**Hand-over: 1U sliding fibre splice enclosure**

I visited a cabling contractor who fits out data rooms. They join a trunk cable to patch ports in crowded racks. With their present boxes they must unbolt a unit to reach a bad splice. They want a 1U enclosure that slides open to the front.

- **Volume and price:** 4,000 a year, with other port types to follow in smaller lots. The box without adapters and pigtails should cost us at most 45 euros to make.
- **Rack:** IEC 60297, 19 inch. Face 482.6 mm wide and at most 44.45 mm high, holes 465.1 x 31.75 mm, everything between the posts under 450 mm wide.
- **Depth:** at most 320 mm behind the front of the posts at any setting, cables apart. The box must be adjustable front to back by at least 30 mm.
- **Aisle:** open, it may stand at most 250 mm ahead of the posts, cords apart.
- **Fibres:** 24 LC duplex ports in front, in standard flanged adapters (body 9.4 x 12.85, flange 22, screws 18 apart). Room for 48 pigtails and 48 splices in 2.5 x 45 mm protectors. No fibre bent below 30 mm radius.
- **Trunk cable:** one, 10 to 12 mm thick with a 2.5 mm strength member, plus a spare entry. A 50 N pull must not reach the splices.
- **Access:** splices and cable fixing are worked on from above, with other units mounted directly over and under this one. Opening it and taking the sliding part right out need no tools. It must not fall out by itself, or open when a cord is tugged.
- **Loads:** 20 N of tools and cords on the front when open, without lasting bend. 50 N on each hand grip against the end of travel.
- **Mass:** at most 4 kg, since one person holds it while driving the rack screws.
- **Surroundings:** dry indoor rooms, no sealing. All large metal parts bonded to the site's earth.

**Design reasoning**

**Out from under the unit above**

The neighbours leave no way in from above, so the splices and the cable clamps have to come forward of the rack. I take a flat steel sleeve with a drawer in it. The sleeve is 434 mm wide. With 2 mm ears, washers and screw heads it measures 445.2 mm, inside the 450 mm.

Ball runners would move more easily and resist racking. They are also two bought assemblies with their own fixings, and the 45 euro aim speaks against them. Instead the drawer floor slides on the housing floor, and its low sides run under a pressed channel on each wall. The same channel carries the end stop, the latch tab and the nuts for the ear screws, and one pressing turned over serves both sides.

The stroke follows from the cable clamps, whose rear edge lies 178 mm behind the front datum. The housing's top begins at 1 mm, so they need 177 mm there. With the box set fully back, the unit above begins 26 mm ahead of the datum, and they need 178 + 26 = 204 mm; I choose 210. At 180 mm that unit would cover the last 22 mm of the cassettes. Bringing the whole drawer out would take 224 mm. With 21 mm of capped ports and the box set 10 mm forward, that makes 255 mm in the aisle, over the limit.

At 210 mm a drawer ending at its rear wall, 224 mm back, would keep only 13.5 mm engaged. 20 N at the front plate would then press up on the guides with 20 x 212 / 13.5 = 314 N. I let the sides run on as two narrow tails to 285 mm, out through the rear wall when shut. That leaves 74.5 mm from the floor's front edge to the tail ends, and the force falls to 57 N. The vertical play is 0.7 mm bare and about 0.42 mm after four coats of 0.07, so the open front droops 0.42 x 212 / 74.5 = 1.2 mm. The drawer sides are only 7.2 mm high, so I roll their edges inward to carry the bending.

**Ports and fibres**

Lying flat in one row, 24 adapters with 22 mm flanges need 528 mm. Two flat rows fit, but the lower latches then sit beneath the upper row's cords. I stand the adapters upright at 16.5 mm pitch, which leaves 7.1 mm between bodies for a finger or tool on the latch. The front plate is 1.2 mm steel. Collars drawn 0.8 mm behind it give the M2 adapter screws 2 mm of thread.

Splices go into two cassettes, 155 x 92 x 9 mm, stacked on one stud. Side by side they would take 310 of the drawer's 428.6 mm and leave 59 mm at each end, less than a half spool with its tabs (60 mm). Each cassette has twelve slots that take protectors two deep, so two cassettes hold 48.

Slack runs round two half spools of 43 mm radius that act as one long drum. Whole drums on the same centres would reach in to 73 mm from the middle, and the cassettes end at 77.5.

The fibre channel beside the combs is 4.1 x 7.5 mm, or 31 mm². Two loops of 24 buffered fibres would need 48 x 0.9² = 39 mm². So the pigtails must have a buffer that strips by the metre, and they run bare inside the cassette. That costs the installer care.

**Holding and letting go**

Captive screws would hold the drawer shut, but they take several turns each. I use a push-pull knob at each end of the front plate. Two barbed legs click through a hole in the guide's tab. Pushing the knob in 3.5 mm puts a solid part of its stem between the legs, so they cannot close. Pulled out, the knob frees them and becomes the handle. The legs' thinnest section is 1.0 x 2.4 mm, so 50 N on one leg gives 21 MPa of plain tension. The barb takes the load off to one side, which adds bending, so this hold is to be tested. The knob is PA6; at its waist, 1.4 x 2.5 mm, 50 N gives 14 MPa.

At the end of travel an acetal lever on each tail meets a lug on the guide. The lug pushes on the barb above the lever's root, so a pull lifts the lever further into engagement. Bending at the root is 50 x 6.3 / (9 x 2.4² / 6) = 36 MPa. A fixed stop would be simpler, but the drawer could not come out without tools. Here a finger presses each lever's pad, which stands ahead of the housing when the drawer is at its stops.

**Cable and earth**

The trunk enters the drawer's rear wall through a PG16 gland, tightened from behind the rack with the drawer shut. Its strength member runs straight on between two steel plates on posts, so the pull goes into the drawer floor. Gland and clamp travel with the drawer, and a free loop of cable behind the box takes up the stroke. The housing's rear wall is open there, with a hemmed sill for the cable to slide over.

The site's earth goes to an M4 screw in the housing's rear wall. A 2.5 mm² lead bonds the drawer to the same screw, and toothed washers bite through the coat at the ears and front plate.

**Making 4,000 a year**

Shell, base and drawer are 1 mm DC01, bent on a brake and powder coated. The shell and base are laser cut. The drawer is turret punched, because it has six half-sheared pegs that locate spools and stop levers. Press tools for parts this large would not pay. Other port types change only the front plate and its adapters; how to make that plate in smaller lots, without a press tool for each, has to be worked out. The three have about 0.34 m² of sheet, or 2.7 kg; at 1.5 mm they would add 1.3 kg and break the mass limit.

Guides, ears, clamp plates and front plate are stamped: the first three are small and needed in pairs or fours, and the last has 24 ports and 48 drawn collars. Latches and stop levers are moulded, as are the ABS cassettes, lid and spools and the PA6 thumb nut. Adapters, pigtails, dust plugs, gland, terminals, screws and clinched hardware are bought.

**Order of assembly**

Nuts, posts and studs are pressed in first. The guides are spot welded into the shell, the base is butted on them and stitch welded, and the housing is coated with threads and earth seats masked. Ears and earth lug follow. The drawer gets its front plate, stop levers, earth tab, latches, adapters, spools, gland, clamps and cassettes. Then the pigtails are plugged in, wound and stripped, and the lid and thumb nut close the stack. Last, the earth lead is plugged onto the drawer, which slides in until the levers click.

**Check against the brief**

- Rack face and holes: met, 482.6 x 43.65 mm with 44.45 allowed in height, holes 465.1 x 31.75; 445.2 mm between the posts.
- Depth: met, 311 of 320 mm behind the front of the posts with the box set fully back. Adjustment: met, 36 mm where 30 is asked.
- Aisle: met, 241 of 250 mm with the box set fully forward.
- Ports, pigtails and splices: met, 24, 48 and 48.
- Bend radius: not shown yet, as the worst place passes by only 0.25 mm on paper. Spools give 42.7 mm at their foot. From the innermost splice slot, 20 mm off centre, a fibre laid against the combs on the other side, 40.5 mm off, turns at (20 + 40.5) / 2 = 30.25 mm. With each comb 1.5 mm nearer the middle it would turn at R29. A springy fibre need not lie in a true half circle, so the radius must be measured on fibres laid in. If it is under 30 mm, the combs must stand further apart.
- Trunk entries: met, one gland, whose 14 mm bore takes the 12 mm cable, and one plugged spare. 50 N pull: to be tested. The two clamp posts see 50 x 18.25 / 2 = 456 N·mm each, about 85 MPa, but their seats in 1 mm sheet need a pull test.
- Access from above: met for splices and clamps at every setting; with the box fully back and the drawer at its stops, the cassettes clear the front of the posts by 8 mm and the clamps by 6 mm. Missed for the gland, which is reached from behind. With nothing to seal, a plain bush must replace it and the jacket be held from above, near the clamp; the room for that has to be worked out, as only 6 mm behind the clamp comes clear when the box is fully back.
- No tools and no falling out: met by layout, as each barb catches its lug by 1.4 mm until a finger frees it, though with the box fully back the levers' pads lie 12 mm in under the unit above. The 35 mm of height over them lets a finger in. No opening by a tug: to be tested, with the hold of the latch legs. Latch and sliding forces are to be tested too.
- 20 N on the open front: to be tested; I estimate 92 MPa in the rims.
- 50 N on each grip: to be tested. If the drawer racks, one stop lever could see 100 N. Twice its 36 MPa would be over acetal's yield of about 65, but that sum leaves the arm free to rise, and after 0.5 mm its pad meets the lug's underside. By the arm's stiffness the lug then presses back with about 18 N, which leaves the root 18 x 40 - 100 x 6.3 = 90 N·mm, or 10 MPa. The most is at the barb, where the lug pushes 2.3 mm above the arm's middle: 100 x 2.3 / (9 x 2.4² / 6) = 27 MPa.
- Mass: met, 3.6 of 4 kg.
- Earth bond: provided; its resistance is to be tested.
- 45 euros: not costed; parts and labour must be priced before release. Plain sliding, shared left and right pressings, and laser-cut or turret-punched large sheets serve it.

Some weak spots stay open. Pulled by one knob, so wide a drawer racks; whether it jams has to be worked out from the coat's friction, and if so the guides need slippery faces. When open it rests on two narrow strips of floor beside the notch for the front plate's foot, where the coat will wear; they need a wear-resistant facing, which isn't in the model yet. The earth lead must be unplugged before the drawer comes right out. At the stops its plug is still 17 mm inside the housing, behind the drawer's rear wall, so for now it is pulled off by hand from behind the rack, with the drawer shut. The tab must move to where a hand can reach it from the front.

**A gland out of reach**

The model that follows still has the gland, and that holds up its release. So does the test of the stop levers, which comes first: if one breaks, the drawer can come out and drop.

design.py (build123d, millimetres) builds the pieces and their assembly, and ends with product, the parts list, where each made piece names the folder of its shop programs. Its other words: bodies: what moves as one, the first standing still; joins: how the copies of a body hold; joints: a tree, each at 0 in the pose drawn; after: joints that move first; holds_by: the pair that keeps a setting, or hand, or load; stops: copies that meet at the end of a range; followers: pushed along until they touch; cables: drawn only; order: each copy with the way it comes from, and how far; show: about six seconds of the product at work; stands: false if it is held, hung or bolted down; mounted: what a wall, door or bench holds; limbs: a latch, tab or flap that bends as part of its piece; carries: the load of its use; yearly: how many are made in a year; spec: the ratings, loads, sizes and flows of such a product; tools: tool points with their payload. Part 1 of 2:

FILE: design.py
from math import acos, atan2, cos, degrees, hypot, radians, sin, tan

from build123d import *


# Rack face: IEC 60297, 19 inch, 1U
RACK_W, HEIGHT = 482.6, 43.65
RACK_HOLES, RACK_SLOT = (465.1, 31.75), (10, 7)
MID = HEIGHT / 2

# Sheet steel and its holes
T, T_PLATE, T_EAR = 1, 1.2, 2
BEND_R, EAR_R = 1, 2
CORNER_R, CORNER_GAP = 2, 3  # corners that hands meet; flanges end this far from a box corner
M2, M3, M4, M3_CLEAR, M4_CLEAR = 2, 3, 4, 3.4, 4.5
CLINCH_HOLE, POST_HOLE = 5.4, 4.2  # M4 nuts, M3 posts

# Housing: y = 0 is the face of its latch tabs
WIDTH, DEPTH = 434, 230
MOUTH_Y = 0.5  # walls and floor stand back, so that the front plate always shuts on the tabs
HALF = WIDTH / 2
INNER = HALF - T
TOP_Y, CHEEK_H = 12.5, 40.5  # top and sides are cut back for the front plate's flange
LIP_HALF, LIP_Y, LIP_STEP_Y = 201, 1, 11.8
LIP_DROP, LIP_ANGLE = 2.5, 30
LIP_FOOT_Y = LIP_STEP_Y - LIP_DROP / tan(radians(LIP_ANGLE))
OPENING_X, OPENING_Z, TAIL_GAP = (126, 195), 39, 10  # the rear wall is open to the cables and to the drawer's tails
SILL_X, SILL_R, SILL_LEG = (128, 193), 0.5, 3.5  # the cables slide over hems
EARTH_X, WASHER_T = -90, 0.5  # earth screw in the rear wall
BASE_Z = T_PLATE - T  # its top is level with the front plate's foot
BASE_REAR_HALF, BASE_REAR_H = 120, 13  # weld flange

# Guides and their latch tabs
GUIDE_Z, GUIDE_LEDGE, GUIDE_START, GUIDE_END = 9.1, 6, 2.5, 224  # channels inside the walls
GUIDE_HALF = MID - GUIDE_Z
BASE_FLANGE = GUIDE_Z + 0.35  # the base's sides butt on the guides' bends, which sets the drawer's play
LUG_W, LUG_Y = 16, 12.5  # each ledge starts with a stop lug
TAB_W, TAB_H = 16, 21
TAB_HOLE = (9.4, 7.3)  # the latch's barbs catch by 0.55 above and below

# Ears; for each slot: its screw, its two end centres, its height over the middle
EAR_LEG, EAR_LEG_H, EAR_ROOT = 124, 29, 10
EAR_SLOTS = [(33, 24, 64, 5.5), (91, 78, 118, -5.5)]

# Front plate; from here on, sizes along y are those of the shut drawer
PLATE_HALF, PLATE_TOP = HALF - 1, 9.5  # it passes between the ears when they are set forward
PLATE_FOOT, FOOT_HALF, RELIEF = 20, 207, 1.5
PLATE_STUDS = [(x, 13) for x in (-180, -60, 60, 180)]
PORTS, PORT_PITCH = 24, 16.5
PORT_X = [(i - (PORTS - 1) / 2) * PORT_PITCH for i in range(PORTS)]
CUTOUT, PORT_SCREWS = (9.7, 13.1), 18  # simplex SC footprint, as LC duplex adapters have it
THREAD_COLLAR = 0.8  # drawn out behind each tapped hole
LATCH_X = 207
LATCH_HOLE, LATCH_FLOAT = (7.4, 6.9), 0.25

# Drawer
OUT, STROKE = 163, 210
DRAWER_Z = BASE_Z + T
FLOOR = DRAWER_Z + T
PLAY = 0.7  # beside and over the drawer's sides, before the powder coat
DRAWER_HALF, DRAWER_SIDE, DRAWER_FRONT = INNER - T - PLAY, GUIDE_Z - PLAY, 1.5
RIM_R, RIM_LEG = 1.5, 2  # the sides are rolled over inward
RIM_Z = DRAWER_SIDE - RIM_R - T
DRAWER_REAR, TAIL_X, TAIL_Y, TAIL_LEAD = 224, 198, 285, 4  # the sides run on as tails, so that 75 stay in the guides
REAR_WALL = [(193, 16), (193, 34), (190, 37), (128, 37), (125, 34), (125, 16)]  # right half as (x, z), high at the entries
ENTRY_X, ENTRY_Z, ENTRY_HOLE, PG16, PG16_L = 175, 20.5, 23, 22.5, 8  # PG16 entries, DIN 40430
CLAMP_Y, CLAMP_PITCH, CLAMP_POST, CLAMP = 173, 14, 16, (24, 10)  # each grips a 2.5 strength member on its entry's axis
TRAY_Y = 130  # middle of cassettes and spools

# Stop levers on the tails: y = 0 is the barb's face, z = 0 the drawer's floor
STOP_X, STOP_Y = 204, STROKE + LUG_Y
STOP_W, STOP_T, STOP_PAD, STOP_ARM, STOP_FOOT = 9, 2.4, 27, 40, 19
STOP_TOP, STOP_BARB, STOP_LEAD, STOP_TIP_T = DRAWER_SIDE + 0.2 - FLOOR, 1.9, 0.7, 0.9  # it catches the lug by 1.4
STOP_POST, STOP_SEAT, STOP_SCREW_Y, STOP_PEG_Y = 4, 3.1, 45, 55

# Earth lead, from a 6.3 tab on the drawer to a ring lug on the housing
BOND_X, LUG_T, LUG_D, LUG_L, LEAD_D = -143, 0.8, 8, 14, 3.4
SPADE_X, SPADE_W, SPADE_L, RECEPTACLE_Z, RECEPTACLE_L = 6.5, 6.3, 11, 3, 16  # DIN 46244

# Cassettes, lid and thumb nut
DRAFT, SHUT_OFF, ROOT_R = 1, 2, 0.5
CASS_L, CASS_W, CASS_H, CASS_WALL, CASSETTES = 155, 92, 9, 1.5, 2
CASS_END_W, CASS_JOG = 82, (48, 55)
CASS_MOUTH = (17, 38.5)  # fibres enter at all four corners
WALL_HOLE, LONG_HOLES_X, END_HOLE_Y = 2.2, (33, 43), 5
TIE_SLOT, TIE_X, NOTCH, NOTCH_X = (3, 3.5), (61, 67), (5, 2.5), 22
KEEPER_T, KEEPER_X, KEEPER = 1.2, 38, (12, 10)  # tabs over the fibre channel
UNDER_KEEPER, UNDER_SHIFT = 1.5, 0.85  # the floor's windows are larger than the tabs and clear the wall
# Two combs take the installer's 2.5 x 45 splice protectors, two deep; from the innermost slot a fibre turns back at R30
COMB_SLOTS, COMB_PITCH, COMB_Y, COMB_SPAN, TOOTH_L = 6, 3.6, 29, 22, 5
TOOTH = [(0.7, 0), (0.65, 4.8), (0.3, 5.9)]  # half section up to its pip, which springs 0.1, and its lead-in
COMB_SLOT = [(1.35, 0), (1.3, 5.8), (1.15, 6.3)]  # half section, from the underside up to the pips: the protectors lie free
LOOP_X, LOOP_R, LOOP_ARC = 28, 31, 45  # fibre guides
BOSS_D, STUD_BOSS_D, PEG_X, PEG_D, PEG_H, PEG_HOLE = 6.5, 8, 22, 3, 0.9, 3.6
LID_T, LID_HOLE, LID_HOLES = 1.5, 2, [(35, 39), (45, 39), (72, 4)]
LID_Z = FLOOR + CASSETTES * CASS_H
NUT_D, NUT_H, NUT_FLUTES = 16, 8, 20
STUD_L = 35
NUT_HUB_D, NUT_HUB_H, NUT_WALL = 8, 3, 2

# Spools
SPOOL_X, SPOOL_R, SPOOL_H, SPOOL_WALL = 116, 43, 17, 2
SPOOL_TAB_R, SPOOL_TAB_ARC, SPOOL_TABS = 60, 29, 3
SPOOL_SCREW, SPOOL_SEAT, SPOOL_BOSS_D, SPOOL_PEG = 22, 5.1, 9, (10, 31)
SPOOL_POST, SPOOL_BORE, SHEAR_H = 6, 4.8, 0.6  # a steel post in the boss limits the screw's squeeze

# Push-pull latch: y = 0 is the plate's face. Two barbed legs click through the tab's hole; pushed in, the plunger stands
# between them and locks them. Two cheeks hold it in or out. Neither legs nor cheeks stay bent in either position.
BARREL_R, BARREL_Y, KNOB_D, KNOB_T, PUSH = 4.5, -9, 15, 3.4, 3.5
COLLAR_R, COLLAR_T = 5.5, 1.5  # the collar is open over the legs
STEM, STEM_PLAY, LAND, WAIST = 4.2, 0.2, 1.6, 0.7  # half heights of the stem where it locks the legs, and where it frees them
LEG_ROOT, LEG_ROOT_T, LEG_TIP, LEG_W, LEG_BARB = -5.5, 1.6, 5.6, 2.4, 4.2
CHEEK_BARB, CHEEK_TIP, PAWL_X, PAWL_L, DETENT = 4.2, 9, 1.3, 1, 0.5
PUSH_ANGLE = 60  # the detent is steeper on the way in, so that the knobs shut the drawer before they lock
PUSH_RUN = 1 / tan(radians(PUSH_ANGLE))

# LC duplex adapter and plug: IEC 61754-20
ADAPTER, ADAPTER_FLANGE = (9.4, 29.2, 12.85), (3, 22)
LC_PITCH, LC_PORT, LC_FRAME, LC_CATCH, LC_FERRULE, LC_OFFSET = 6.25, 4.69, 4.47, 9.9, 1.25, 1.25
ADAPTER_SCREW = (3.8, 5)  # ISO 7046 M2: head and length
SLEEVE_D, SLEEVE_L, PLUG_L = 2.9, 4.2, 31
OPTICAL_Y = -T_PLATE - ADAPTER_FLANGE[0] / 2
FIBRE_D, FIBRE_BEND, FIBRE_SWAY, FIBRE_PITCH, FIBRE_LAYERS = 0.9, 38, 30, 1.6, 6
FIBRE_COLOURS = ["#2f6fd0", "#f08a3c", "#1f9e68", "#8a5a3a", "#9a9da3", "#f2f2f2",
                 "#cc2f3f", "#1c1c1c", "#e8cf3a", "#7a4fb0", "#f0a8c0", "#4fc0cf"]  # TIA-598

BOTTOM = (Align.CENTER, Align.CENTER, Align.MIN)
TOP = (Align.CENTER, Align.CENTER, Align.MAX)
SIDES = (-1, 1)


def folded(plane, middle_line, thickness, start, end, radius=BEND_R):
    """Sheet folded along middle_line in plane, from start to end along the plane's third axis."""
    way = sum(plane.z_dir)
    with BuildPart() as sheet:
        with BuildSketch(plane.offset(way * start)):
            with BuildLine():
                FilletPolyline(*middle_line, radius=radius + thickness / 2)
            trace(line_width=thickness)
        extrude(amount=way * (end - start))
    return sheet.part


def hemmed(plane, line, across, radius, leg, start, end):
    """As folded, for a straight line whose end is turned back on itself toward across."""
    way, ahead = sum(plane.z_dir), (Vector(line[1]) - Vector(line[0])).normalized()
    turn = Vector(line[1]) + Vector(across) * (2 * radius + T)
    with BuildPart() as sheet:
        with BuildSketch(plane.offset(way * start)):
            with BuildLine():
                Line(*line)
                TangentArc(line[1], turn, tangent=ahead)
                Line(turn, turn - ahead * leg)
            trace(line_width=T)
        extrude(amount=end - start, dir=plane.z_dir * way)
    return sheet.part


def turned(profile):
    """A (radius, y) profile revolved about the y axis."""
    with BuildPart() as body:
        with BuildSketch():
            Polygon(*profile, align=None)
        revolve(axis=Axis.Y)
    return body.part


def sunk(sketch, top, depth, radius=0):
    """A sketch drawn down from the height top, drafted, with a rounded floor."""
    with BuildPart() as body:
        extrude(sketch, depth, taper=DRAFT)
        if radius:
            fillet(body.edges().group_by(Axis.Z)[-1], radius)
    return body.part.mirror(Plane.XY.offset(top / 2))


def both_sides(half):
    """A whole outline from its right half."""
    return half + [(-u, *rest) for u, *rest in reversed(half)]


def about_y(half):
    """A whole outline from its half as (y, distance from the axis)."""
    return half + [(y, -v) for y, v in reversed(half)]


def four_ways(u, v):
    return [(a * u, b * v) for a in SIDES for b in SIDES]


# The housing's ear screws as (x, y, z): one ear, turned over, serves both sides
EAR_SCREWS = [(side * HALF, y, MID - side * z) for side in SIDES for y, _, _, z in EAR_SLOTS]
PORT_THREADS = [(x, MID + side * PORT_SCREWS / 2) for x in PORT_X for side in SIDES]
CLAMP_POSTS = [(entry * ENTRY_X + side * CLAMP_PITCH / 2, CLAMP_Y) for entry in SIDES for side in SIDES]
STOP_SCREWS = [(side * STOP_X, STOP_Y + STOP_SCREW_Y) for side in SIDES]
EARTH_POINTS = [(EARTH_X, DEPTH, MID), (BOND_X, DRAWER_REAR - OUT, ENTRY_Z)]  # bare seats on housing and drawer
FIBRE_ENDS = [(x + LC_OFFSET, OPTICAL_Y, MID - side * LC_PITCH / 2) for x in PORT_X for side in SIDES]
SPOOL_SCREWS = [(side * (SPOOL_X + SPOOL_SCREW), TRAY_Y) for side in SIDES]
SPOOL_PEGS = [(x, TRAY_Y + y) for x, y in four_ways(SPOOL_X + SPOOL_PEG[0], SPOOL_PEG[1])]
HALF_SHEARS = SPOOL_PEGS + [(side * STOP_X, STOP_Y + STOP_PEG_Y) for side in SIDES]
CASS_PEGS = [(side * PEG_X, 0) for side in SIDES]
CASS_OUTLINE = both_sides([(CASS_JOG[0], -CASS_W / 2), (CASS_JOG[1], -CASS_END_W / 2), (CASS_L / 2, -CASS_END_W / 2),
                           (CASS_L / 2, CASS_END_W / 2), (CASS_JOG[1], CASS_END_W / 2), (CASS_JOG[0], CASS_W / 2)])


def make_shell():
    """Top, sides and rear wall of the housing, with the lip that the front plate shuts over."""
    x, z, rear = HALF - T / 2, HEIGHT - T / 2, DEPTH - T / 2
    with BuildPart() as shell:
        add(folded(Plane.XZ, [(-x, 0), (-x, z), (x, z), (x, 0)], T, MOUTH_Y, DEPTH - CORNER_GAP))
        with Locations((0, 0, CHEEK_H)):
            Box(WIDTH, 2 * TOP_Y, HEIGHT, align=BOTTOM, mode=Mode.SUBTRACT)
        add(folded(Plane.YZ, [(LIP_Y, z - LIP_DROP), (LIP_FOOT_Y, z - LIP_DROP), (LIP_STEP_Y, z), (DEPTH / 2, z)],
                   T, -LIP_HALF, LIP_HALF))
        fillet(shell.edges().filter_by(Axis.Z).filter_by_position(Axis.Y, LIP_Y - 0.1, LIP_Y + 0.1), CORNER_R)
        add(folded(Plane.YZ, [(DEPTH / 2, z), (rear, z), (rear, 0)], T, CORNER_GAP - HALF, HALF - CORNER_GAP))
        with BuildSketch(Plane.XZ.offset(-DEPTH)):
            with Locations([(side * sum(OPENING_X) / 2, 0) for side in SIDES]):
                RectangleRounded(OPENING_X[1] - OPENING_X[0], 2 * OPENING_Z, CORNER_R)
            with Locations([(side * OPENING_X[1], 0) for side in SIDES]):
                Rectangle(2 * (HALF - OPENING_X[1]), 2 * TAIL_GAP)
            with Locations((EARTH_X, MID)):
                Circle(CLINCH_HOLE / 2)
        extrude(amount=T, mode=Mode.SUBTRACT)
        with Locations(EAR_SCREWS):
            Cylinder(M4_CLEAR / 2, 2 * T, rotation=(0, 90, 0), mode=Mode.SUBTRACT)
    return shell.part


def make_base():
    """Floor of the housing; its three flanges stand inside the shell, and are stitch welded to it from below, from the mouth on."""
    x, z, rear = INNER - T / 2, BASE_Z + T / 2, DEPTH - 1.5 * T
    with BuildPart() as base:
        add(folded(Plane.XZ, [(-x, BASE_FLANGE), (-x, z), (x, z), (x, BASE_FLANGE)], T, MOUTH_Y, DEPTH - T - CORNER_GAP))
        add(folded(Plane.YZ, [(DEPTH / 2, z), (rear, z), (rear, BASE_REAR_H)], T, -BASE_REAR_HALF, BASE_REAR_HALF))
        for side in SIDES:
            add(hemmed(Plane.YZ, [(DEPTH / 2, z), (DEPTH - SILL_R - T, z)], (0, 1), SILL_R, SILL_LEG, *[side * u for u in SILL_X]))
        Box(2 * (FOOT_HALF + RELIEF), 2 * PLATE_FOOT, T_PLATE, align=BOTTOM, mode=Mode.SUBTRACT)  # takes the front plate's foot
    return base.part


def make_guide():
    """Channel whose lower ledge holds the drawer down and stops it; its front tab takes the latch."""
    t, z = T_PLATE, GUIDE_HALF - T_PLATE / 2
    with BuildPart() as guide:
        add(folded(Plane.XZ, [(GUIDE_LEDGE, -z), (t / 2, -z), (t / 2, z), (GUIDE_LEDGE, z)], t, GUIDE_START, GUIDE_END))
        add(folded(Plane.XY, [(TAB_W, t / 2), (t / 2, t / 2), (t / 2, GUIDE_END)], t, -TAB_H / 2, TAB_H / 2))
        fillet(guide.edges().filter_by(Axis.Y).group_by(Axis.X)[-1], CORNER_R)
        with Locations([(GUIDE_LEDGE, GUIDE_START, side * z) for side in SIDES]):
            Box(LUG_W - GUIDE_LEDGE, LUG_Y - GUIDE_START, t, align=(Align.MIN, Align.MIN, Align.CENTER))
        with BuildSketch(Plane.XZ):
            with Locations((INNER - LATCH_X, 0)):
                RectangleRounded(*TAB_HOLE, CORNER_R)
        extrude(amount=-t, mode=Mode.SUBTRACT)
        with Locations([(0, y, dz) for y, _, _, dz in EAR_SLOTS]):
            Cylinder(CLINCH_HOLE / 2, 2 * t, rotation=(0, 90, 0), mode=Mode.SUBTRACT)
    return guide.part


def make_ear():
    """Rack ear; two slots set the housing's depth in the rack."""
    reach, face = RACK_W / 2 - HALF, T_EAR / 2 - T_PLATE
    with BuildPart() as ear:
        add(folded(Plane.XY, [(-reach, face), (-T_EAR / 2, face), (-T_EAR / 2, EAR_LEG)], T_EAR, -MID, MID, EAR_R))
        with Locations([(0, EAR_ROOT + EAR_LEG / 2, side * (EAR_LEG_H + HEIGHT) / 2) for side in SIDES]):
            Box(2 * T_EAR, EAR_LEG, HEIGHT, mode=Mode.SUBTRACT)
        fillet(ear.edges().filter_by(Axis.X).filter_by_position(Axis.Y, EAR_ROOT - 1, EAR_LEG + 1)
               + ear.edges().filter_by(Axis.Y).group_by(Axis.X)[0], CORNER_R)
        with BuildSketch(Plane.XZ):
            with Locations([(HALF - RACK_HOLES[0] / 2, side * RACK_HOLES[1] / 2) for side in SIDES]):
                SlotOverall(*RACK_SLOT)
        extrude(amount=T_EAR, both=True, mode=Mode.SUBTRACT)
        with BuildSketch(Plane.YZ):
            for _, first, last, z in EAR_SLOTS:
                with Locations(((first + last) / 2, z)):
                    SlotCenterToCenter(last - first, M4_CLEAR)
        extrude(amount=-T_EAR, mode=Mode.SUBTRACT)
    return ear.part


DRAWER_HOLES = ([(x, y, M3_CLEAR) for x, y in PLATE_STUDS] + [(x, TRAY_Y + y, PEG_HOLE) for x, y in CASS_PEGS]
                + [(0, TRAY_Y, M4)] + [(x, y, POST_HOLE) for x, y in SPOOL_SCREWS + CLAMP_POSTS + STOP_SCREWS])


def make_drawer():
    """Shallow pan whose low sides are stiffened by a rolled rim; its rear wall takes the cable entries."""
    x, z, rear = DRAWER_HALF - T / 2, DRAWER_Z + T / 2, DRAWER_REAR - T / 2
    wall_half, wall_z = REAR_WALL[0]
    with BuildPart() as drawer:
        add(folded(Plane.XZ, both_sides([(x, RIM_Z), (x, z)]), T, DRAWER_FRONT, TAIL_Y))
        for side in SIDES:
            add(hemmed(Plane.XZ, [(side * x, RIM_Z - T), (side * x, RIM_Z)], (-side, 0), RIM_R, RIM_LEG, DRAWER_FRONT, TAIL_Y))
        with Locations((0, DRAWER_REAR - CORNER_GAP)):
            Box(2 * TAIL_X, TAIL_Y, HEIGHT, align=(Align.CENTER, Align.MIN, Align.MIN), mode=Mode.SUBTRACT)
        chamfer(drawer.edges().filter_by(Axis.Z).group_by(Axis.Y)[-1].sort_by_distance((0, TAIL_Y, 0))[:2], TAIL_LEAD)
        add(folded(Plane.YZ, [(DEPTH / 2, z), (rear, z), (rear, wall_z)], T, -wall_half, wall_half))
        with BuildSketch(Plane.XZ.offset(-DRAWER_REAR)):
            for side in SIDES:
                Polygon(*[(side * u, v) for u, v in REAR_WALL[::side]], align=None)
        extrude(amount=T)
        with BuildSketch(Plane.XZ.offset(-DRAWER_REAR)):
            with Locations([(side * ENTRY_X, ENTRY_Z) for side in SIDES]):
                Circle(ENTRY_HOLE / 2)
            with Locations((BOND_X, ENTRY_Z)):
                Circle(CLINCH_HOLE / 2)
        extrude(amount=T, mode=Mode.SUBTRACT)
        with BuildSketch(Plane.XY.offset(DRAWER_Z)):
            for u, v, d in DRAWER_HOLES:
                with Locations((u, v)):
                    Circle(d / 2)
        extrude(amount=T, mode=Mode.SUBTRACT)
        with Locations([(u, v, DRAWER_Z) for u, v in HALF_SHEARS]):  # they locate spools and stop levers
            Cylinder(PEG_D / 2, T + SHEAR_H, align=BOTTOM)
            Cylinder(PEG_D / 2, SHEAR_H, align=BOTTOM, mode=Mode.SUBTRACT)
    return drawer.part


STOP_UNDERSIDE = [(-STOP_PAD, STOP_TOP - STOP_LEAD - STOP_TIP_T), (0, STOP_TOP - STOP_T), (STOP_ARM, 0), (STOP_ARM + STOP_FOOT, 0)]


def make_stop_lever():
    """Its barb meets the guide's lug, and the pull lifts it home. A finger on the pad frees the drawer; the ramp lets it back in."""
    heel, barb = STOP_ARM + STOP_FOOT, STOP_TOP + STOP_BARB
    with BuildPart() as lever:
        with BuildSketch(Plane.YZ):
            Polygon(*STOP_UNDERSIDE, (heel, STOP_SEAT), (STOP_ARM + 1, STOP_SEAT), (STOP_ARM, STOP_T), (9, STOP_TOP - 0.7), (2, barb), (0, barb),
                    (0, STOP_TOP), (5 - STOP_PAD, STOP_TOP), (-STOP_PAD, STOP_TOP - STOP_LEAD), align=None)
        extrude(amount=STOP_W / 2, both=True)
        with BuildSketch():
            with Locations((0, (heel - STOP_PAD) / 2)):
                RectangleRounded(STOP_W, heel + STOP_PAD, CORNER_R)
        extrude(amount=barb, taper=DRAFT, mode=Mode.INTERSECT)
        for y, d in ((STOP_SCREW_Y, POST_HOLE), (STOP_PEG_Y, PEG_D)):
            with Locations((0, y)):
                Cone(d / 2 + 0.15, d / 2 + 0.2, STOP_SEAT, align=BOTTOM, mode=Mode.SUBTRACT)
    return lever.part

def make_front_plate():
    """Port plate with a top flange, and a foot that is bolted under the drawer."""
    t = T_PLATE
    with BuildPart() as plate:
        add(folded(Plane.YZ, [(PLATE_TOP - t, HEIGHT - t / 2), (-t / 2, HEIGHT - t / 2), (-t / 2, 0)], t, -PLATE_HALF, PLATE_HALF))
        fillet(plate.edges().filter_by(Axis.Z).group_by(Axis.Y)[-1] + plate.edges().filter_by(Axis.Y).group_by(Axis.Z)[0], CORNER_R)
        Box(2 * (FOOT_HALF + RELIEF), 2 * t, CORNER_GAP, align=BOTTOM, mode=Mode.SUBTRACT)
        add(folded(Plane.YZ, [(-t / 2, MID), (-t / 2, t / 2), (PLATE_FOOT - t, t / 2)], t, -FOOT_HALF, FOOT_HALF))
        with BuildSketch(Plane.XZ):
            with Locations(PORT_THREADS):
                Circle((M2 + t) / 2)
        extrude(amount=-THREAD_COLLAR)
        with BuildSketch(Plane.XZ):
            with Locations([(x, MID) for x in PORT_X]):
                Rectangle(*CUTOUT)
            with Locations(PORT_THREADS):
                Circle(M2 / 2)
            with Locations([(side * LATCH_X, MID) for side in SIDES]):
                Rectangle(*LATCH_HOLE)
        extrude(amount=t, both=True, mode=Mode.SUBTRACT)
        with Locations(PLATE_STUDS):
            Cylinder(M3 / 2, t, align=BOTTOM, mode=Mode.SUBTRACT)
    return plate.part


def make_clamp_plate():
    """Two of these squeeze the strength member of the installer's cable; they are done up from above with the drawer at its stops."""
    with BuildPart() as plate:
        with BuildSketch():
            RectangleRounded(*CLAMP, CORNER_R)
            with GridLocations(CLAMP_PITCH, 0, 2, 1):
                Circle(M3_CLEAR / 2, mode=Mode.SUBTRACT)
        extrude(amount=T_EAR)
    return plate.part


# A cassette's keepers as (x, y, size along x, size along y), on the long walls and the end walls
KEEPERS = ([(x, y, *KEEPER) for x, y in four_ways(KEEPER_X, CASS_W / 2 - 1 - KEEPER[1] / 2)]
           + [(side * (CASS_L / 2 - 1 - KEEPER[1] / 2), 0, *KEEPER[::-1]) for side in SIDES])


def cassette_windows():
    """The room under each keeper and notch: it is open to the underside."""
    with BuildPart() as windows:
        with BuildSketch():
            for x, y, length, width in KEEPERS:
                inward = Vector(0, -y).normalized() if y else Vector(-x, 0).normalized()
                with Locations(Vector(x, y) + inward * UNDER_SHIFT):
                    Rectangle(length + UNDER_KEEPER, width + UNDER_KEEPER)
        extrude(amount=CASS_H - KEEPER_T, taper=SHUT_OFF)
        with Locations(four_ways(NOTCH_X, CASS_W / 2 - 1)):
            Box(NOTCH[0], NOTCH[0], NOTCH[1], align=BOTTOM)
    return windows.part


def cassette_wall_holes(reach=0):
    """Holes and tie slots in the walls, running out to reach beyond the cassette."""
    z, deep = CASS_H / 2, 2 + reach
    with BuildPart() as holes:
        with Locations([(*p, z) for x in LONG_HOLES_X for p in four_ways(x, CASS_W / 2 - 2 + deep / 2)]):
            Cylinder(WALL_HOLE / 2, deep, rotation=(90, 0, 0))
        with Locations([(*p, z) for p in four_ways(CASS_L / 2 - 2 + deep / 2, END_HOLE_Y)]):
            Cylinder(WALL_HOLE / 2, deep, rotation=(0, 90, 0))
        with Locations([(*p, z) for x in TIE_X for p in four_ways(x, CASS_END_W / 2 - 2 + deep / 2)]):
            Box(TIE_SLOT[0], deep, TIE_SLOT[1])
    return holes.part


def comb(section, length, taper, count):
    """Teeth or slots of both combs: two rows of one section in each."""
    with BuildPart() as one:
        with BuildSketch(Plane.YZ):
            Polygon(*both_sides(section), align=None)
        extrude(amount=length, both=True)
        with BuildSketch():
            Rectangle(length, 2 * COMB_PITCH)
        extrude(amount=CASS_H, taper=taper, mode=Mode.INTERSECT)
    with BuildPart() as rows:
        with GridLocations(COMB_SPAN, 2 * COMB_Y, 2, 2):
            with GridLocations(0, COMB_PITCH, 1, count):
                add(one.part)
    return rows.part


def comb_slots():
    """The room under the teeth's pips: it is open to the underside."""
    return comb(COMB_SLOT, TOOTH_L + 1, SHUT_OFF, COMB_SLOTS)


def make_cassette():
    """Splice cassette: a fibre channel round two combs, 24 splices."""
    inside = CASS_H - CASS_WALL
    with BuildSketch() as hollow:
        Polygon(*CASS_OUTLINE, align=None)
        offset(amount=0.2 - CASS_WALL, kind=Kind.INTERSECTION)
        with Locations(four_ways(CASS_L / 2, sum(CASS_MOUTH) / 2)):
            Rectangle(4 * CASS_WALL, CASS_MOUTH[1] - CASS_MOUTH[0])
    with BuildPart() as cassette:
        with BuildSketch():
            Polygon(*CASS_OUTLINE, align=None)
        extrude(amount=CASS_H, taper=DRAFT)
        add(sunk(hollow.sketch, CASS_H, inside, ROOT_R), mode=Mode.SUBTRACT)
        with BuildSketch(Plane.XY.offset(CASS_WALL)):
            for side in SIDES:
                SlotArc(CenterArc((side * LOOP_X, 0), LOOP_R, 90 - side * 90 - LOOP_ARC / 2, LOOP_ARC), CASS_WALL)
            Circle(STUD_BOSS_D / 2)
            with Locations(CASS_PEGS):
                Circle(BOSS_D / 2)
        extrude(amount=inside, taper=DRAFT)
        add(comb(TOOTH, TOOTH_L, DRAFT, COMB_SLOTS + 1).moved(Pos(0, 0, CASS_WALL)))
        add(comb_slots(), mode=Mode.SUBTRACT)
        with BuildSketch(Plane.XY.offset(CASS_H)):
            for x, y, length, width in KEEPERS:
                with Locations((x, y)):
                    RectangleRounded(length, width, CORNER_R)
        extrude(amount=-KEEPER_T)
        add(cassette_windows(), mode=Mode.SUBTRACT)
        add(cassette_wall_holes(), mode=Mode.SUBTRACT)
        with Locations(CASS_PEGS):  # each peg enters the boss below, or the drawer
            Cylinder(PEG_D / 2, PEG_H, align=TOP)
        with Locations([(x, y, CASS_H) for x, y in CASS_PEGS]):
            Cone(PEG_HOLE / 2 - 0.1, PEG_HOLE / 2, inside, align=TOP, mode=Mode.SUBTRACT)
        Cone(M4_CLEAR / 2, M4_CLEAR / 2 + 0.15, CASS_H, align=BOTTOM, mode=Mode.SUBTRACT)
    return cassette.part


def make_cassette_lid():
    with BuildPart() as lid:
        with BuildSketch():
            Polygon(*CASS_OUTLINE, align=None)
            Circle(M4_CLEAR / 2, mode=Mode.SUBTRACT)
            with Locations([p for hole in LID_HOLES for p in four_ways(*hole)]):
                Circle(LID_HOLE / 2, mode=Mode.SUBTRACT)
        extrude(amount=LID_T)
        with Locations(CASS_PEGS):
            Cylinder(PEG_D / 2, PEG_H, align=TOP)
    return lid.part


def make_thumb_nut(bore=M4):
    """Fluted nut, tapped M4, that clamps the stack."""
    with BuildPart() as nut:
        with BuildSketch(Plane.XY.offset(NUT_HUB_H)):
            Circle(NUT_D / 2)
            with PolarLocations(NUT_D / 2 + 0.3, NUT_FLUTES, 180 / NUT_FLUTES):
                Circle(0.7, mode=Mode.SUBTRACT)
        extrude(amount=NUT_H - NUT_HUB_H, taper=DRAFT)
        with Locations((0, 0, NUT_HUB_H)):
            Cylinder(NUT_D / 2 - NUT_WALL, NUT_H - NUT_HUB_H - NUT_WALL, align=BOTTOM, mode=Mode.SUBTRACT)
        Cone(NUT_HUB_D / 2, NUT_HUB_D / 2 + 0.1, NUT_H - NUT_WALL, align=BOTTOM)
        fillet(nut.faces().filter_by(Plane.XY).sort_by(Axis.Z)[-2].edges(), ROOT_R)
        Cylinder(bore / 2, NUT_H, align=BOTTOM, mode=Mode.SUBTRACT)
    return nut.part


def half_round(radius, back=0, corner=0):
    """A half disc on +x, its straight side at x = back."""
    with BuildSketch() as sketch:
        Circle(radius)
        split(bisect_by=Plane.YZ.offset(back))
        if corner:
            fillet(sketch.vertices().group_by(Axis.X)[0], corner)
    return sketch.sketch


def make_spool():
    """Half spool; three tabs keep the turns from riding off."""
    under_tabs, swing = SPOOL_H - SPOOL_WALL, 180 - SPOOL_TAB_ARC
    with BuildPart() as spool:
        add(sunk(half_round(SPOOL_R), under_tabs, under_tabs))
        with BuildSketch(Plane.XY.offset(under_tabs)):
            with PolarLocations(0, SPOOL_TABS, -swing / 2, swing, endpoint=True):
                Polygon((0, 0), *[Vector(2 * SPOOL_TAB_R, 0).rotate(Axis.Z, side * SPOOL_TAB_ARC / 2) for side in SIDES], align=None)
            Circle(SPOOL_TAB_R, mode=Mode.INTERSECT)
            add(half_round(SPOOL_R))
        extrude(amount=SPOOL_WALL)
        add(sunk(half_round(SPOOL_R - SPOOL_WALL, SPOOL_WALL, 1.5), SPOOL_H, under_tabs, 2 * ROOT_R), mode=Mode.SUBTRACT)
        with Locations((SPOOL_SCREW, 0)):
            Cone(SPOOL_BOSS_D / 2, SPOOL_BOSS_D / 2 - 0.2, SPOOL_SEAT, align=BOTTOM)
            Hole(SPOOL_BORE / 2)
        with Locations([(SPOOL_PEG[0], side * SPOOL_PEG[1]) for side in SIDES]):
            Hole(PEG_HOLE / 2)
    return spool.part


def grommet_bore(start=BARREL_Y):
    """The plunger's way through the grommet: square in the barrel, then closing in under the legs' barbs."""
    gap, pad = (STEM + STEM_PLAY) / 2, LAND + STEM_PLAY / 2
    with BuildPart() as bore:
        with BuildSketch(Plane.YZ):
            Polygon(*about_y([(start, gap + 0.1), (BARREL_Y, gap + 0.1), (2 * T_PLATE, gap), (2 * T_PLATE + 0.5, pad), (LEG_TIP, pad)]), align=None)
        extrude(amount=gap, both=True)
        with Locations([(side * (gap + LEG_W / 2), (LEG_ROOT + LEG_TIP) / 2) for side in SIDES]):
            Box(2 * gap, LEG_TIP - LEG_ROOT, 2 * BARREL_R, mode=Mode.SUBTRACT)
    return bore.part


def make_latch_grommet():
    """Two cheeks snap into the front plate and end in pawls for the plunger; two legs between them hook behind the guide's tab."""
    gap, (neck_x, neck_z) = (STEM + STEM_PLAY) / 2, [size / 2 - LATCH_FLOAT for size in LATCH_HOLE]
    behind_plate, behind_tab, rise = T_PLATE + 0.25, 2 * T_PLATE, LEG_BARB - neck_z  # with room for the powder coat
    with BuildPart() as grommet:
        add(turned([(0, BARREL_Y), (BARREL_R, BARREL_Y + 0.1), (BARREL_R, -COLLAR_T - 0.3), (COLLAR_R, -COLLAR_T + 0.3),
                    (COLLAR_R, 0), (CHEEK_BARB, 0), (CHEEK_BARB, behind_plate + 2), (neck_z, CHEEK_TIP), (0, CHEEK_TIP)]))
        with Locations([(side * (neck_x + 1), behind_plate / 2) for side in SIDES]):
            Box(2, behind_plate, 2 * COLLAR_R, mode=Mode.SUBTRACT)
        with Locations([(0, CHEEK_TIP / 2, side * (neck_z + 1)) for side in SIDES]):
            Box(2 * COLLAR_R, CHEEK_TIP, 2, mode=Mode.SUBTRACT)
        with BuildSketch(Plane.XZ.offset(-LEG_ROOT)):
            Polygon(*both_sides([(gap + 0.1, -COLLAR_R), (gap, 0), (gap + 0.1, COLLAR_R)]), align=None)
        extrude(amount=LEG_ROOT - CHEEK_TIP, mode=Mode.SUBTRACT)
        with BuildSketch():  # pawls
            Polygon((PAWL_X, CHEEK_TIP), (PAWL_X, CHEEK_TIP - PAWL_L), (PAWL_X + 1, CHEEK_TIP - PAWL_L - PUSH_RUN), (PAWL_X + 1, CHEEK_TIP), align=None)
            mirror(about=Plane.YZ)
        extrude(amount=LAND, both=True)
        with BuildSketch(Plane.YZ):  # legs: the barbs lead in at 30 degrees and out at 45
            Polygon(*about_y([(LEG_ROOT, gap + LEG_ROOT_T), (0, neck_z), (behind_tab, neck_z), (behind_tab + rise, LEG_BARB),
                              (LEG_TIP - 2, LEG_BARB), (LEG_TIP, neck_z - 0.15)]), align=None)
        extrude(amount=LEG_W / 2, both=True)
        add(grommet_bore(BARREL_Y - 1), mode=Mode.SUBTRACT)
    return grommet.part


def make_latch_plunger():
    """Knob and stem, drawn pulled. From the side: land, waist and nose; from above: two seats with a crest between, and the nose's shoulders."""
    knob, half, tip = BARREL_Y - PUSH, STEM / 2, CHEEK_TIP + 3
    seat, crest, shoulder, flank = PAWL_X - 0.05, PAWL_X + DETENT, CHEEK_TIP + 0.15, DETENT + 0.05
    step, pawl = LAND - WAIST, CHEEK_TIP - PAWL_L - 0.1
    side_view = [(knob, half), (LEG_ROOT + 2, half), (-2.5, LAND), (T_PLATE, LAND), (T_PLATE + step, WAIST), (LEG_TIP + 0.2, WAIST),
                 (LEG_TIP + 0.2 + step, LAND), (shoulder + 1, LAND), (tip, WAIST)]
    plan = [(knob, half), (pawl - PUSH - 1, half), (pawl - PUSH, seat), (shoulder - PUSH, seat), (shoulder - PUSH + flank, crest),
            (pawl - flank * PUSH_RUN, crest), (pawl, seat), (shoulder, seat), (shoulder, half), (shoulder + 1, half), (tip, WAIST)]
    with BuildPart() as plunger:
        with BuildSketch(Plane.YZ):
            Polygon(*about_y(side_view), align=None)
        extrude(amount=STEM, both=True)
        with BuildSketch():
            Polygon(*both_sides([(x, y) for y, x in plan]), align=None)
        extrude(amount=STEM, both=True, mode=Mode.INTERSECT)
        add(turned([(0, knob), (BARREL_R, knob), (KNOB_D / 2, knob - 0.6), (KNOB_D / 2, knob - KNOB_T + 0.3), (0, knob - KNOB_T)]))
        fillet(plunger.edges().filter_by(GeomType.CIRCLE).group_by(SortBy.RADIUS)[-1], 0.6)
    return plunger.part


def make_adapter():
    """Bought LC duplex adapter, upright, latches toward -x; y = 0 is the optical plane."""
    w, length, h = ADAPTER
    ports = [(LC_OFFSET, side * LC_PITCH / 2) for side in SIDES]
    with BuildPart() as half:
        with BuildSketch(Plane.XZ):
            RectangleRounded(w, ADAPTER_FLANGE[1], 1)
        extrude(amount=-ADAPTER_FLANGE[0] / 2)
        Box(w, length / 2, h, align=(Align.CENTER, Align.MIN, Align.CENTER))
        with Locations((-w / 2, length / 2)):
            Cylinder(2, h, mode=Mode.SUBTRACT)
        # port, latch room, way in for the latch's ears, slot for its arm: depth toward -x, width, from, to
        for deep, wide, start, end in [(LC_PORT / 2, LC_PORT, 1.2, length / 2), (4.95, 4.5, 1.2, LC_CATCH),
                                       (4, 4.5, LC_CATCH, length / 2), (w, 2.6, LC_CATCH + 2.2, length / 2),
                                       (4.95, 2.6, LC_CATCH, length / 2)]:
            with Locations([(x + LC_PORT / 2, start, z) for x, z in ports]):
                Box(deep + LC_PORT / 2, end - start, wide, align=(Align.MAX, Align.MIN, Align.CENTER), mode=Mode.SUBTRACT)
        with BuildSketch(Plane.XZ):
            with Locations(ports):
                Circle(SLEEVE_D / 2)
        extrude(amount=-SLEEVE_L)
    with BuildPart() as adapter:
        add([half.part, half.part.mirror(Plane.XZ)])
        with Locations(Plane.XZ.offset(ADAPTER_FLANGE[0] / 2)):
            with Locations(ports):
                Hole(LC_FERRULE / 2)
            with GridLocations(0, PORT_SCREWS, 1, 2):
                CounterSinkHole(1.15, ADAPTER_SCREW[0] / 2, counter_sink_angle=90)
    return adapter.part


def make_pigtail_plug():
    """Bought LC plug with its boot, as mated; y = 0 is the ferrule's end."""
    front = LC_CATCH - 8.6
    with BuildPart() as plug:
        with Locations((0, front)):
            Box(LC_FRAME, 18, LC_FRAME, align=(Align.CENTER, Align.MIN, Align.CENTER))
        add(turned([(0, 0), (1.55, 0), (1.55, SLEEVE_L + 0.6), (0, SLEEVE_L + 0.6)]), mode=Mode.SUBTRACT)
        add(turned([(0, 0), (LC_FERRULE / 2, 0), (LC_FERRULE / 2, 10), (2.1, 10), (2.1, 22), (1, PLUG_L), (0, PLUG_L)]))
        with BuildSketch():
            Polygon((-2, 2.5), (-2, 4.5), (-3.8, 8.4), (-4.6, 16), (-5.3, 16), (-4.6, 8.4), align=None)
        extrude(amount=1.15, both=True)
        with Locations((-4.3, LC_CATCH)):  # the latch's ears
            Box(0.8, 1.5, 4.3, align=(Align.CENTER, Align.MAX, Align.CENTER))
    return plug.part


def make_dust_plug():
    """Bought; pushed over the adapter's sleeve."""
    mouth = -ADAPTER[1] / 2
    with BuildPart() as plug:
        with Locations((0, -2)):
            Box(LC_FRAME, -mouth - 2, LC_FRAME, align=(Align.CENTER, Align.MAX, Align.CENTER))
        with BuildSketch(Plane.XZ.offset(-mouth)):
            RectangleRounded(5.6, 5.6, 1.2)
            Circle(1.2, mode=Mode.SUBTRACT)
        extrude(amount=3.5)
        Cylinder(SLEEVE_D / 2, 2 * SLEEVE_L + 1, rotation=(90, 0, 0), mode=Mode.SUBTRACT)
    return plug.part


def make_screw(d, length, head_d, head_h):
    with BuildPart() as screw:
        Cylinder(head_d / 2, head_h, align=BOTTOM)
        fillet(screw.edges().sort_by(Axis.Z)[-1], head_h / 2)
        Cylinder(d / 2, length, align=TOP)
        with BuildSketch(Plane.XY.offset(head_h)):
            Rectangle(d, d / 5)
            Rectangle(d / 5, d)
        extrude(amount=-head_h / 2, mode=Mode.SUBTRACT)
    return screw.part


def make_adapter_screw():
    head_d, length = ADAPTER_SCREW
    with BuildPart() as screw:
        Cone(M2 / 2, head_d / 2, (head_d - M2) / 2, align=TOP)
        Cylinder(M2 / 2, length, align=TOP)
        with BuildSketch():
            Rectangle(M2, M2 / 5)
            Rectangle(M2 / 5, M2)
        extrude(amount=-0.8, mode=Mode.SUBTRACT)
    return screw.part


def make_round(d, height, bore=0, shank=0):
    """Stud, standoff, washer or clinch nut."""
    with BuildPart() as piece:
        Cylinder(d / 2, height, align=BOTTOM)
        if shank:
            Cylinder(shank / 2, 0.9, align=TOP)
        if bore:
            Hole(bore / 2)
    return piece.part


def make_nut(d, flats, height):
    with BuildPart() as nut:
        with BuildSketch():
            RegularPolygon(flats / 2, 6, major_radius=False)
            Circle(d / 2, mode=Mode.SUBTRACT)
        extrude(amount=height)
    return nut.part


def make_entry(gland):
    """PG16 cable gland, or the blanking plug of the spare entry."""
    with BuildPart() as entry:
        Cylinder(13.5, 4, align=BOTTOM)
        Cylinder(PG16 / 2, PG16_L, align=TOP)
        if gland:
            add(make_nut(PG16, 27, 5))
            Cylinder(PG16 / 2, 26, align=BOTTOM)
            fillet(entry.edges().sort_by(Axis.Z)[-1], 3)
            add(make_nut(PG16, 27, 11).moved(Pos(0, 0, 9)))
            Hole(7)
        else:
            with Locations((0, 0, 4)):
                Box(16, 2.5, 2, align=TOP, mode=Mode.SUBTRACT)
    return entry.part


def make_terminal(tab):
    """Bought M4 ring lug with a crimp barrel, or angled flat tab."""
    with BuildPart() as terminal:
        Cylinder(LUG_D / 2, LUG_T, align=BOTTOM)
        with Locations((SPADE_X / 2, 0)):
            Box(SPADE_X, SPADE_W, LUG_T, align=BOTTOM)
        Hole(2.15)
        if tab:
            with Locations((SPADE_X, 0)):
                Box(LUG_T, SPADE_W, SPADE_L, align=BOTTOM)
        else:
            with BuildSketch(Plane.YZ.offset(LUG_L)):
                with Locations((0, LUG_D / 4)):
                    Circle(LUG_D / 4)
            extrude(amount=SPADE_X - LUG_L - 1)
    return terminal.part


def make_receptacle():
    """Bought; its rolls spring on the tab, and it is pulled off by hand when the drawer is taken right out."""
    with BuildPart() as receptacle:
        Box(3, SPADE_W + 1.3, RECEPTACLE_L / 2 + 1, align=BOTTOM)
        with Locations((0, 0, RECEPTACLE_L)):
            Cylinder(LUG_D / 4, RECEPTACLE_L / 2 - 1, align=TOP)
        Box(LUG_T - 0.04, SPADE_W, SPADE_L - RECEPTACLE_Z, align=BOTTOM, mode=Mode.SUBTRACT)
    return receptacle.part


def earth_lead():
    """2.5 mm2, green and yellow; it hangs in a loop behind the housing, beside the trunk cable, and is long enough for the drawer to come out."""
    x, loop = BOND_X + SPADE_X, 38
    return {"d": LEAD_D, "finish": "#9db92c plastic", "through": [
        ["drawer", [x, DRAWER_REAR - OUT + WASHER_T + RECEPTACLE_Z + RECEPTACLE_L, ENTRY_Z], [0, 1, 0]],
        ["housing", [x, DEPTH + loop, MID / 2], [0, 1, 0]],
        ["housing", [x + loop, DEPTH + 2 * loop, LEAD_D], [1, 0, 0]],
        ["housing", [x + 2 * loop + 5, DEPTH + loop, MID / 2], [0, -1, 0]],
        ["housing", [EARTH_X + LUG_L, DEPTH + WASHER_T + LUG_D / 4, MID], [-1, 0, 0]]]}

def fibre(i):
    """Pigtail i: from its boot round both spools into a cassette. Its second metre, stripped to 0.25 and coiled there, is left out"""
    x, y, z = FIBRE_ENDS[i]
    y += PLUG_L
    ring, place = divmod(len(FIBRE_ENDS) - 1 - i, FIBRE_LAYERS)
    layer = place // 2 + (z > MID) * FIBRE_LAYERS // 2
    r, level = SPOOL_R + 1 + FIBRE_PITCH * ring, FLOOR + 4 + FIBRE_PITCH * layer

    def round_about(centre_x, radius, angle, height):  # clockwise
        a = radians(angle)
        return (centre_x + radius * cos(a), TRAY_Y + radius * sin(a), height), (sin(a), -cos(a), 0)

    dx, dy = -SPOOL_X - (x - FIBRE_BEND), TRAY_Y - y
    lean = acos((FIBRE_BEND + r) / hypot(dx, dy))
    a = atan2(dy, dx) - lean  # it turns left, then runs straight to the spool, sinking all the way
    bend, run = degrees(a), FIBRE_BEND * a + hypot(dx, dy) * sin(lean)
    points = [((x, y, z), (0, 1, 0))]
    if bend > 10:
        u, fall = FIBRE_BEND * a / run, z - level
        points.append(((x - FIBRE_BEND * (1 - cos(a)), y + FIBRE_BEND * sin(a), z - fall * u * u * (3 - 2 * u)),
                       (-sin(a), cos(a), -6 * fall * u * (1 - u) / run)))
    points += [round_about(-SPOOL_X, r, angle, level) for angle in [180 + bend] + [b for b in (225, 180, 135, 90) if b < 160 + bend]]
    tray, place = divmod(i, len(FIBRE_ENDS) // CASSETTES)
    ring, layer = divmod(place, 4)
    end_r, end_level = SPOOL_R + 1 + FIBRE_D * ring, FLOOR + tray * CASS_H + CASS_WALL + 1 + FIBRE_D * layer
    points += [round_about(-CASS_JOG[0], r + 4, 90, level), round_about(CASS_JOG[0], r + 4, 90, (level + end_level) / 2)]
    points += [round_about(SPOOL_X, end_r, angle, end_level) for angle in (90, 45, 0, -45, -90, -90 - FIBRE_SWAY)]
    swing, a = end_r + FIBRE_BEND, radians(FIBRE_SWAY)  # an S-bend leads it into the cassette's mouth
    points += [round_about(centre, swing * cos(a) - FIBRE_BEND, 270, end_level) for centre in (SPOOL_X - swing * sin(a), CASS_JOG[1])]
    return {"d": FIBRE_D, "finish": FIBRE_COLOURS[i % 12] + " plastic",
            "through": [["drawer", [u, v - OUT, w], list(way)] for (u, v, w), way in points]}


if __name__ == "__main__":
    guide, ear, cassette, spool, clamp_plate = make_guide(), make_ear(), make_cassette(), make_spool(), make_clamp_plate()
    grommet, plunger = make_latch_grommet(), make_latch_plunger()
    adapter, adapter_screw, plug, dust_plug = make_adapter(), make_adapter_screw(), make_pigtail_plug(), make_dust_plug()
    nut_m4, spool_post, washer_m3 = make_round(7.9, 2, 4, CLINCH_HOLE), make_round(POST_HOLE, SPOOL_POST, 3), make_round(7, WASHER_T, 3.2)
    ear_screw, spool_screw, clamp_screw = make_screw(4, 8, 8, 3.1), make_screw(3, 5, 5.6, 2.4), make_screw(3, 12, 5.6, 2.4)
    stop_lever, stop_post, stop_screw = make_stop_lever(), make_round(POST_HOLE, STOP_POST, 3), make_screw(3, 4, 5.6, 2.4)
    plate_stud, plate_nut, clamp_post = make_round(3, 8), make_nut(3, 5.5, 4), make_round(POST_HOLE, CLAMP_POST, 3)
    toothed_m4, toothed_m3, earth_screw = make_round(8, WASHER_T, 4.3), make_round(6, WASHER_T, 3.2), make_screw(4, 6, 8, 3.1)
    locknut = make_nut(PG16, 30, 6)
    out = Pos(0, -OUT, 0)
    to_rear, to_front = Rot(-90, 0, 0), Rot(90, 0, 0)
    assembly = Compound(children=[
        Location() * make_shell(),  # Shell-1
        Location() * make_base(),  # Base-1
        *[Pos(side * INNER, 0, MID) * Rot(0, 90 + side * 90, 0) * guide for side in SIDES],  # Guide
        *[Pos(side * HALF, 0, MID) * Rot(0, 90 + side * 90, 0) * ear for side in SIDES],  # Ear
        *[Pos(x * (1 - (T + T_PLATE) / HALF), y, z) * Rot(0, -90 * x / HALF, 0) * nut_m4 for x, y, z in EAR_SCREWS],  # Ear nut
        *[Pos(x * (1 + T_EAR / HALF), y, z) * Rot(0, 90 * x / HALF, 0) * toothed_m4 for x, y, z in EAR_SCREWS],  # Ear washer
        *[Pos(x * (1 + (T_EAR + WASHER_T) / HALF), y, z) * Rot(0, 90 * x / HALF, 0) * ear_screw for x, y, z in EAR_SCREWS],  # Ear screw
        *[Pos(x, y - T, z) * to_front * nut_m4 for x, y, z in EARTH_POINTS],  # Earth nut
        *[Pos(x, y, z) * to_rear * toothed_m4 for x, y, z in EARTH_POINTS],  # Earth washer
        *[Pos(x, y + WASHER_T + LUG_T, z) * to_rear * earth_screw for x, y, z in EARTH_POINTS],  # Earth screw
        Pos(EARTH_X, DEPTH + WASHER_T, MID) * to_rear * make_terminal(tab=False),  # Earth lug-1
        out * Pos(BOND_X, DRAWER_REAR + WASHER_T, ENTRY_Z) * to_rear * make_terminal(tab=True),  # Earth tab-1
        out * Pos(BOND_X + SPADE_X, DRAWER_REAR + WASHER_T + RECEPTACLE_Z, ENTRY_Z) * to_rear * make_receptacle(),  # Earth receptacle-1
        out * make_drawer(),  # Drawer-1
        out * make_front_plate(),  # Front plate-1
        *[out * Pos(x, y, 0) * plate_stud for x, y in PLATE_STUDS],  # Plate stud
        *[out * Pos(x, y, FLOOR) * toothed_m3 for x, y in PLATE_STUDS],  # Plate washer
        *[out * Pos(x, y, FLOOR + WASHER_T) * plate_nut for x, y in PLATE_STUDS],  # Plate nut
        *[out * Pos(side * LATCH_X, -T_PLATE, MID) * grommet for side in SIDES],  # Latch grommet
        *[out * Pos(side * LATCH_X, -T_PLATE, MID) * plunger for side in SIDES],  # Latch plunger
        *[out * Pos(side * STOP_X, STOP_Y, FLOOR) * stop_lever for side in SIDES],  # Stop lever
        *[out * Pos(x, y, DRAWER_Z) * stop_post for x, y in STOP_SCREWS],  # Stop post
        *[out * Pos(x, y, FLOOR + STOP_SEAT) * washer_m3 for x, y in STOP_SCREWS],  # Stop washer
        *[out * Pos(x, y, FLOOR + STOP_SEAT + WASHER_T) * stop_screw for x, y in STOP_SCREWS],  # Stop screw
        *[out * Pos(x, OPTICAL_Y, MID) * adapter for x in PORT_X],  # Adapter
        *[out * Pos(x, -T_PLATE - ADAPTER_FLANGE[0], z) * to_front * adapter_screw for x, z in PORT_THREADS],  # Adapter screw
        *[out * Pos(end) * plug for end in FIBRE_ENDS],  # Pigtail plug
        *[out * Pos(end) * dust_plug for end in FIBRE_ENDS],  # Dust plug
        *[out * Pos(side * SPOOL_X, TRAY_Y, FLOOR) * Rot(0, 0, 90 - side * 90) * spool for side in SIDES],  # Spool
        *[out * Pos(x, y, DRAWER_Z) * spool_post for x, y in SPOOL_SCREWS],  # Spool post
        *[out * Pos(x, y, FLOOR + SPOOL_SEAT) * washer_m3 for x, y in SPOOL_SCREWS],  # Spool washer
        *[out * Pos(x, y, FLOOR + SPOOL_SEAT + WASHER_T) * spool_screw for x, y in SPOOL_SCREWS],  # Spool screw
        out * Pos(0, TRAY_Y, DRAWER_Z) * make_round(4, STUD_L),  # Cassette stud-1
        *[out * Pos(0, TRAY_Y, FLOOR + n * CASS_H) * cassette for n in range(CASSETTES)],  # Cassette
        out * Pos(0, TRAY_Y, LID_Z) * make_cassette_lid(),  # Cassette lid-1
        out * Pos(0, TRAY_Y, LID_Z + LID_T) * make_thumb_nut(),  # Thumb nut-1
        *[out * Pos(x, y, DRAWER_Z) * clamp_post for x, y in CLAMP_POSTS],  # Clamp post
        *[out * Pos(side * ENTRY_X, CLAMP_Y, DRAWER_Z + CLAMP_POST + n * T_EAR) * clamp_plate for n in range(2) for side in SIDES],  # Clamp plate
        *[out * Pos(x, y, DRAWER_Z + CLAMP_POST + 2 * T_EAR) * clamp_screw for x, y in CLAMP_POSTS],  # Clamp screw
        out * Pos(-ENTRY_X, DRAWER_REAR, ENTRY_Z) * to_rear * make_entry(gland=True),  # Gland-1
        out * Pos(ENTRY_X, DRAWER_REAR, ENTRY_Z) * to_rear * make_entry(gland=False),  # Blanking plug-1
        *[out * Pos(side * ENTRY_X, DRAWER_REAR - T, ENTRY_Z) * to_front * locknut for side in SIDES],  # Locknut
    ])


def copies(name, count):
    return [f"{name}-{n + 1}" for n in range(count)]


def put(names, way, travel=30):
    return {"put": names, "from": way, "travel": travel}


def made(folder, material, finish):
    return {"folder": folder, "material": material, "finish": finish}


STEEL, BLACK, BLACK_ZINC, CREAM = "steel DC01", "#25282c paint", "blackened steel", "#e6e2cc plastic"
UP, DOWN, FRONT, REAR, LEFT, RIGHT = [0, 0, 1], [0, 0, -1], [0, -1, 0], [0, 1, 0], [-1, 0, 0], [1, 0, 0]
FIBRES = len(FIBRE_ENDS)
POSTS = ["Cassette stud-1", *copies("Stop post", 2), *copies("Clamp post", 4), *copies("Spool post", 2)]
PG16_THREAD = {"d": PG16, "pitch": 1.41, "from": [0, 0, 0]}
LATCHES = list(zip(("left", "right"), SIDES, copies("Latch grommet", 2), copies("Latch plunger", 2)))
LEGS = [(f"{name} {leg} leg", side, way, grommet, guide) for (name, side, grommet, _), guide in zip(LATCHES, copies("Guide", 2))
        for leg, way in (("upper", 1), ("lower", -1))]
CHEEKS = [(f"{name} {'outer' if way == side else 'inner'} cheek", side, way, grommet, plunger) for name, side, grommet, plunger in LATCHES for way in SIDES]
STOP_LEVERS = list(zip(("left stop", "right stop"), SIDES, copies("Stop lever", 2), copies("Guide", 2)))
TOOTHED = {"material": "spring steel", "finish": "zinc steel", "grams": 0.2}
TERMINAL = {"material": "brass C260", "finish": "tin", "grams": 1}
ON_DRAWER = {"Drawer": 1, "Front plate": 1, "Plate stud": 4, "Plate washer": 4, "Plate nut": 4, "Latch grommet": 2,
             "Stop lever": 2, "Stop post": 2, "Stop washer": 2, "Stop screw": 2, "Earth tab": 1, "Earth receptacle": 1,
             "Adapter": PORTS, "Adapter screw": 2 * PORTS, "Pigtail plug": FIBRES, "Dust plug": FIBRES, "Spool": 2, "Spool post": 2,
             "Spool washer": 2, "Spool screw": 2, "Cassette stud": 1, "Cassette": CASSETTES, "Cassette lid": 1, "Thumb nut": 1, "Clamp post": 4,
             "Clamp plate": 4, "Clamp screw": 4, "Gland": 1, "Blanking plug": 1, "Locknut": 2}

product = {
    "name": "1U sliding fibre splice enclosure, 24 LC duplex",
    "yearly": 4000,
    "pieces": {
        "Shell": made("shell", STEEL, BLACK),
        "Base": made("base", STEEL, BLACK),
        "Guide": made("guide", STEEL, BLACK),
        "Ear": made("ear", STEEL, BLACK),
        "Drawer": made("drawer", STEEL, BLACK),
        "Front plate": made("front_plate", STEEL, BLACK),
        "Clamp plate": made("clamp_plate", STEEL, BLACK_ZINC),
        "Latch grommet": made("latch_grommet", "acetal (POM)", "black plastic"),
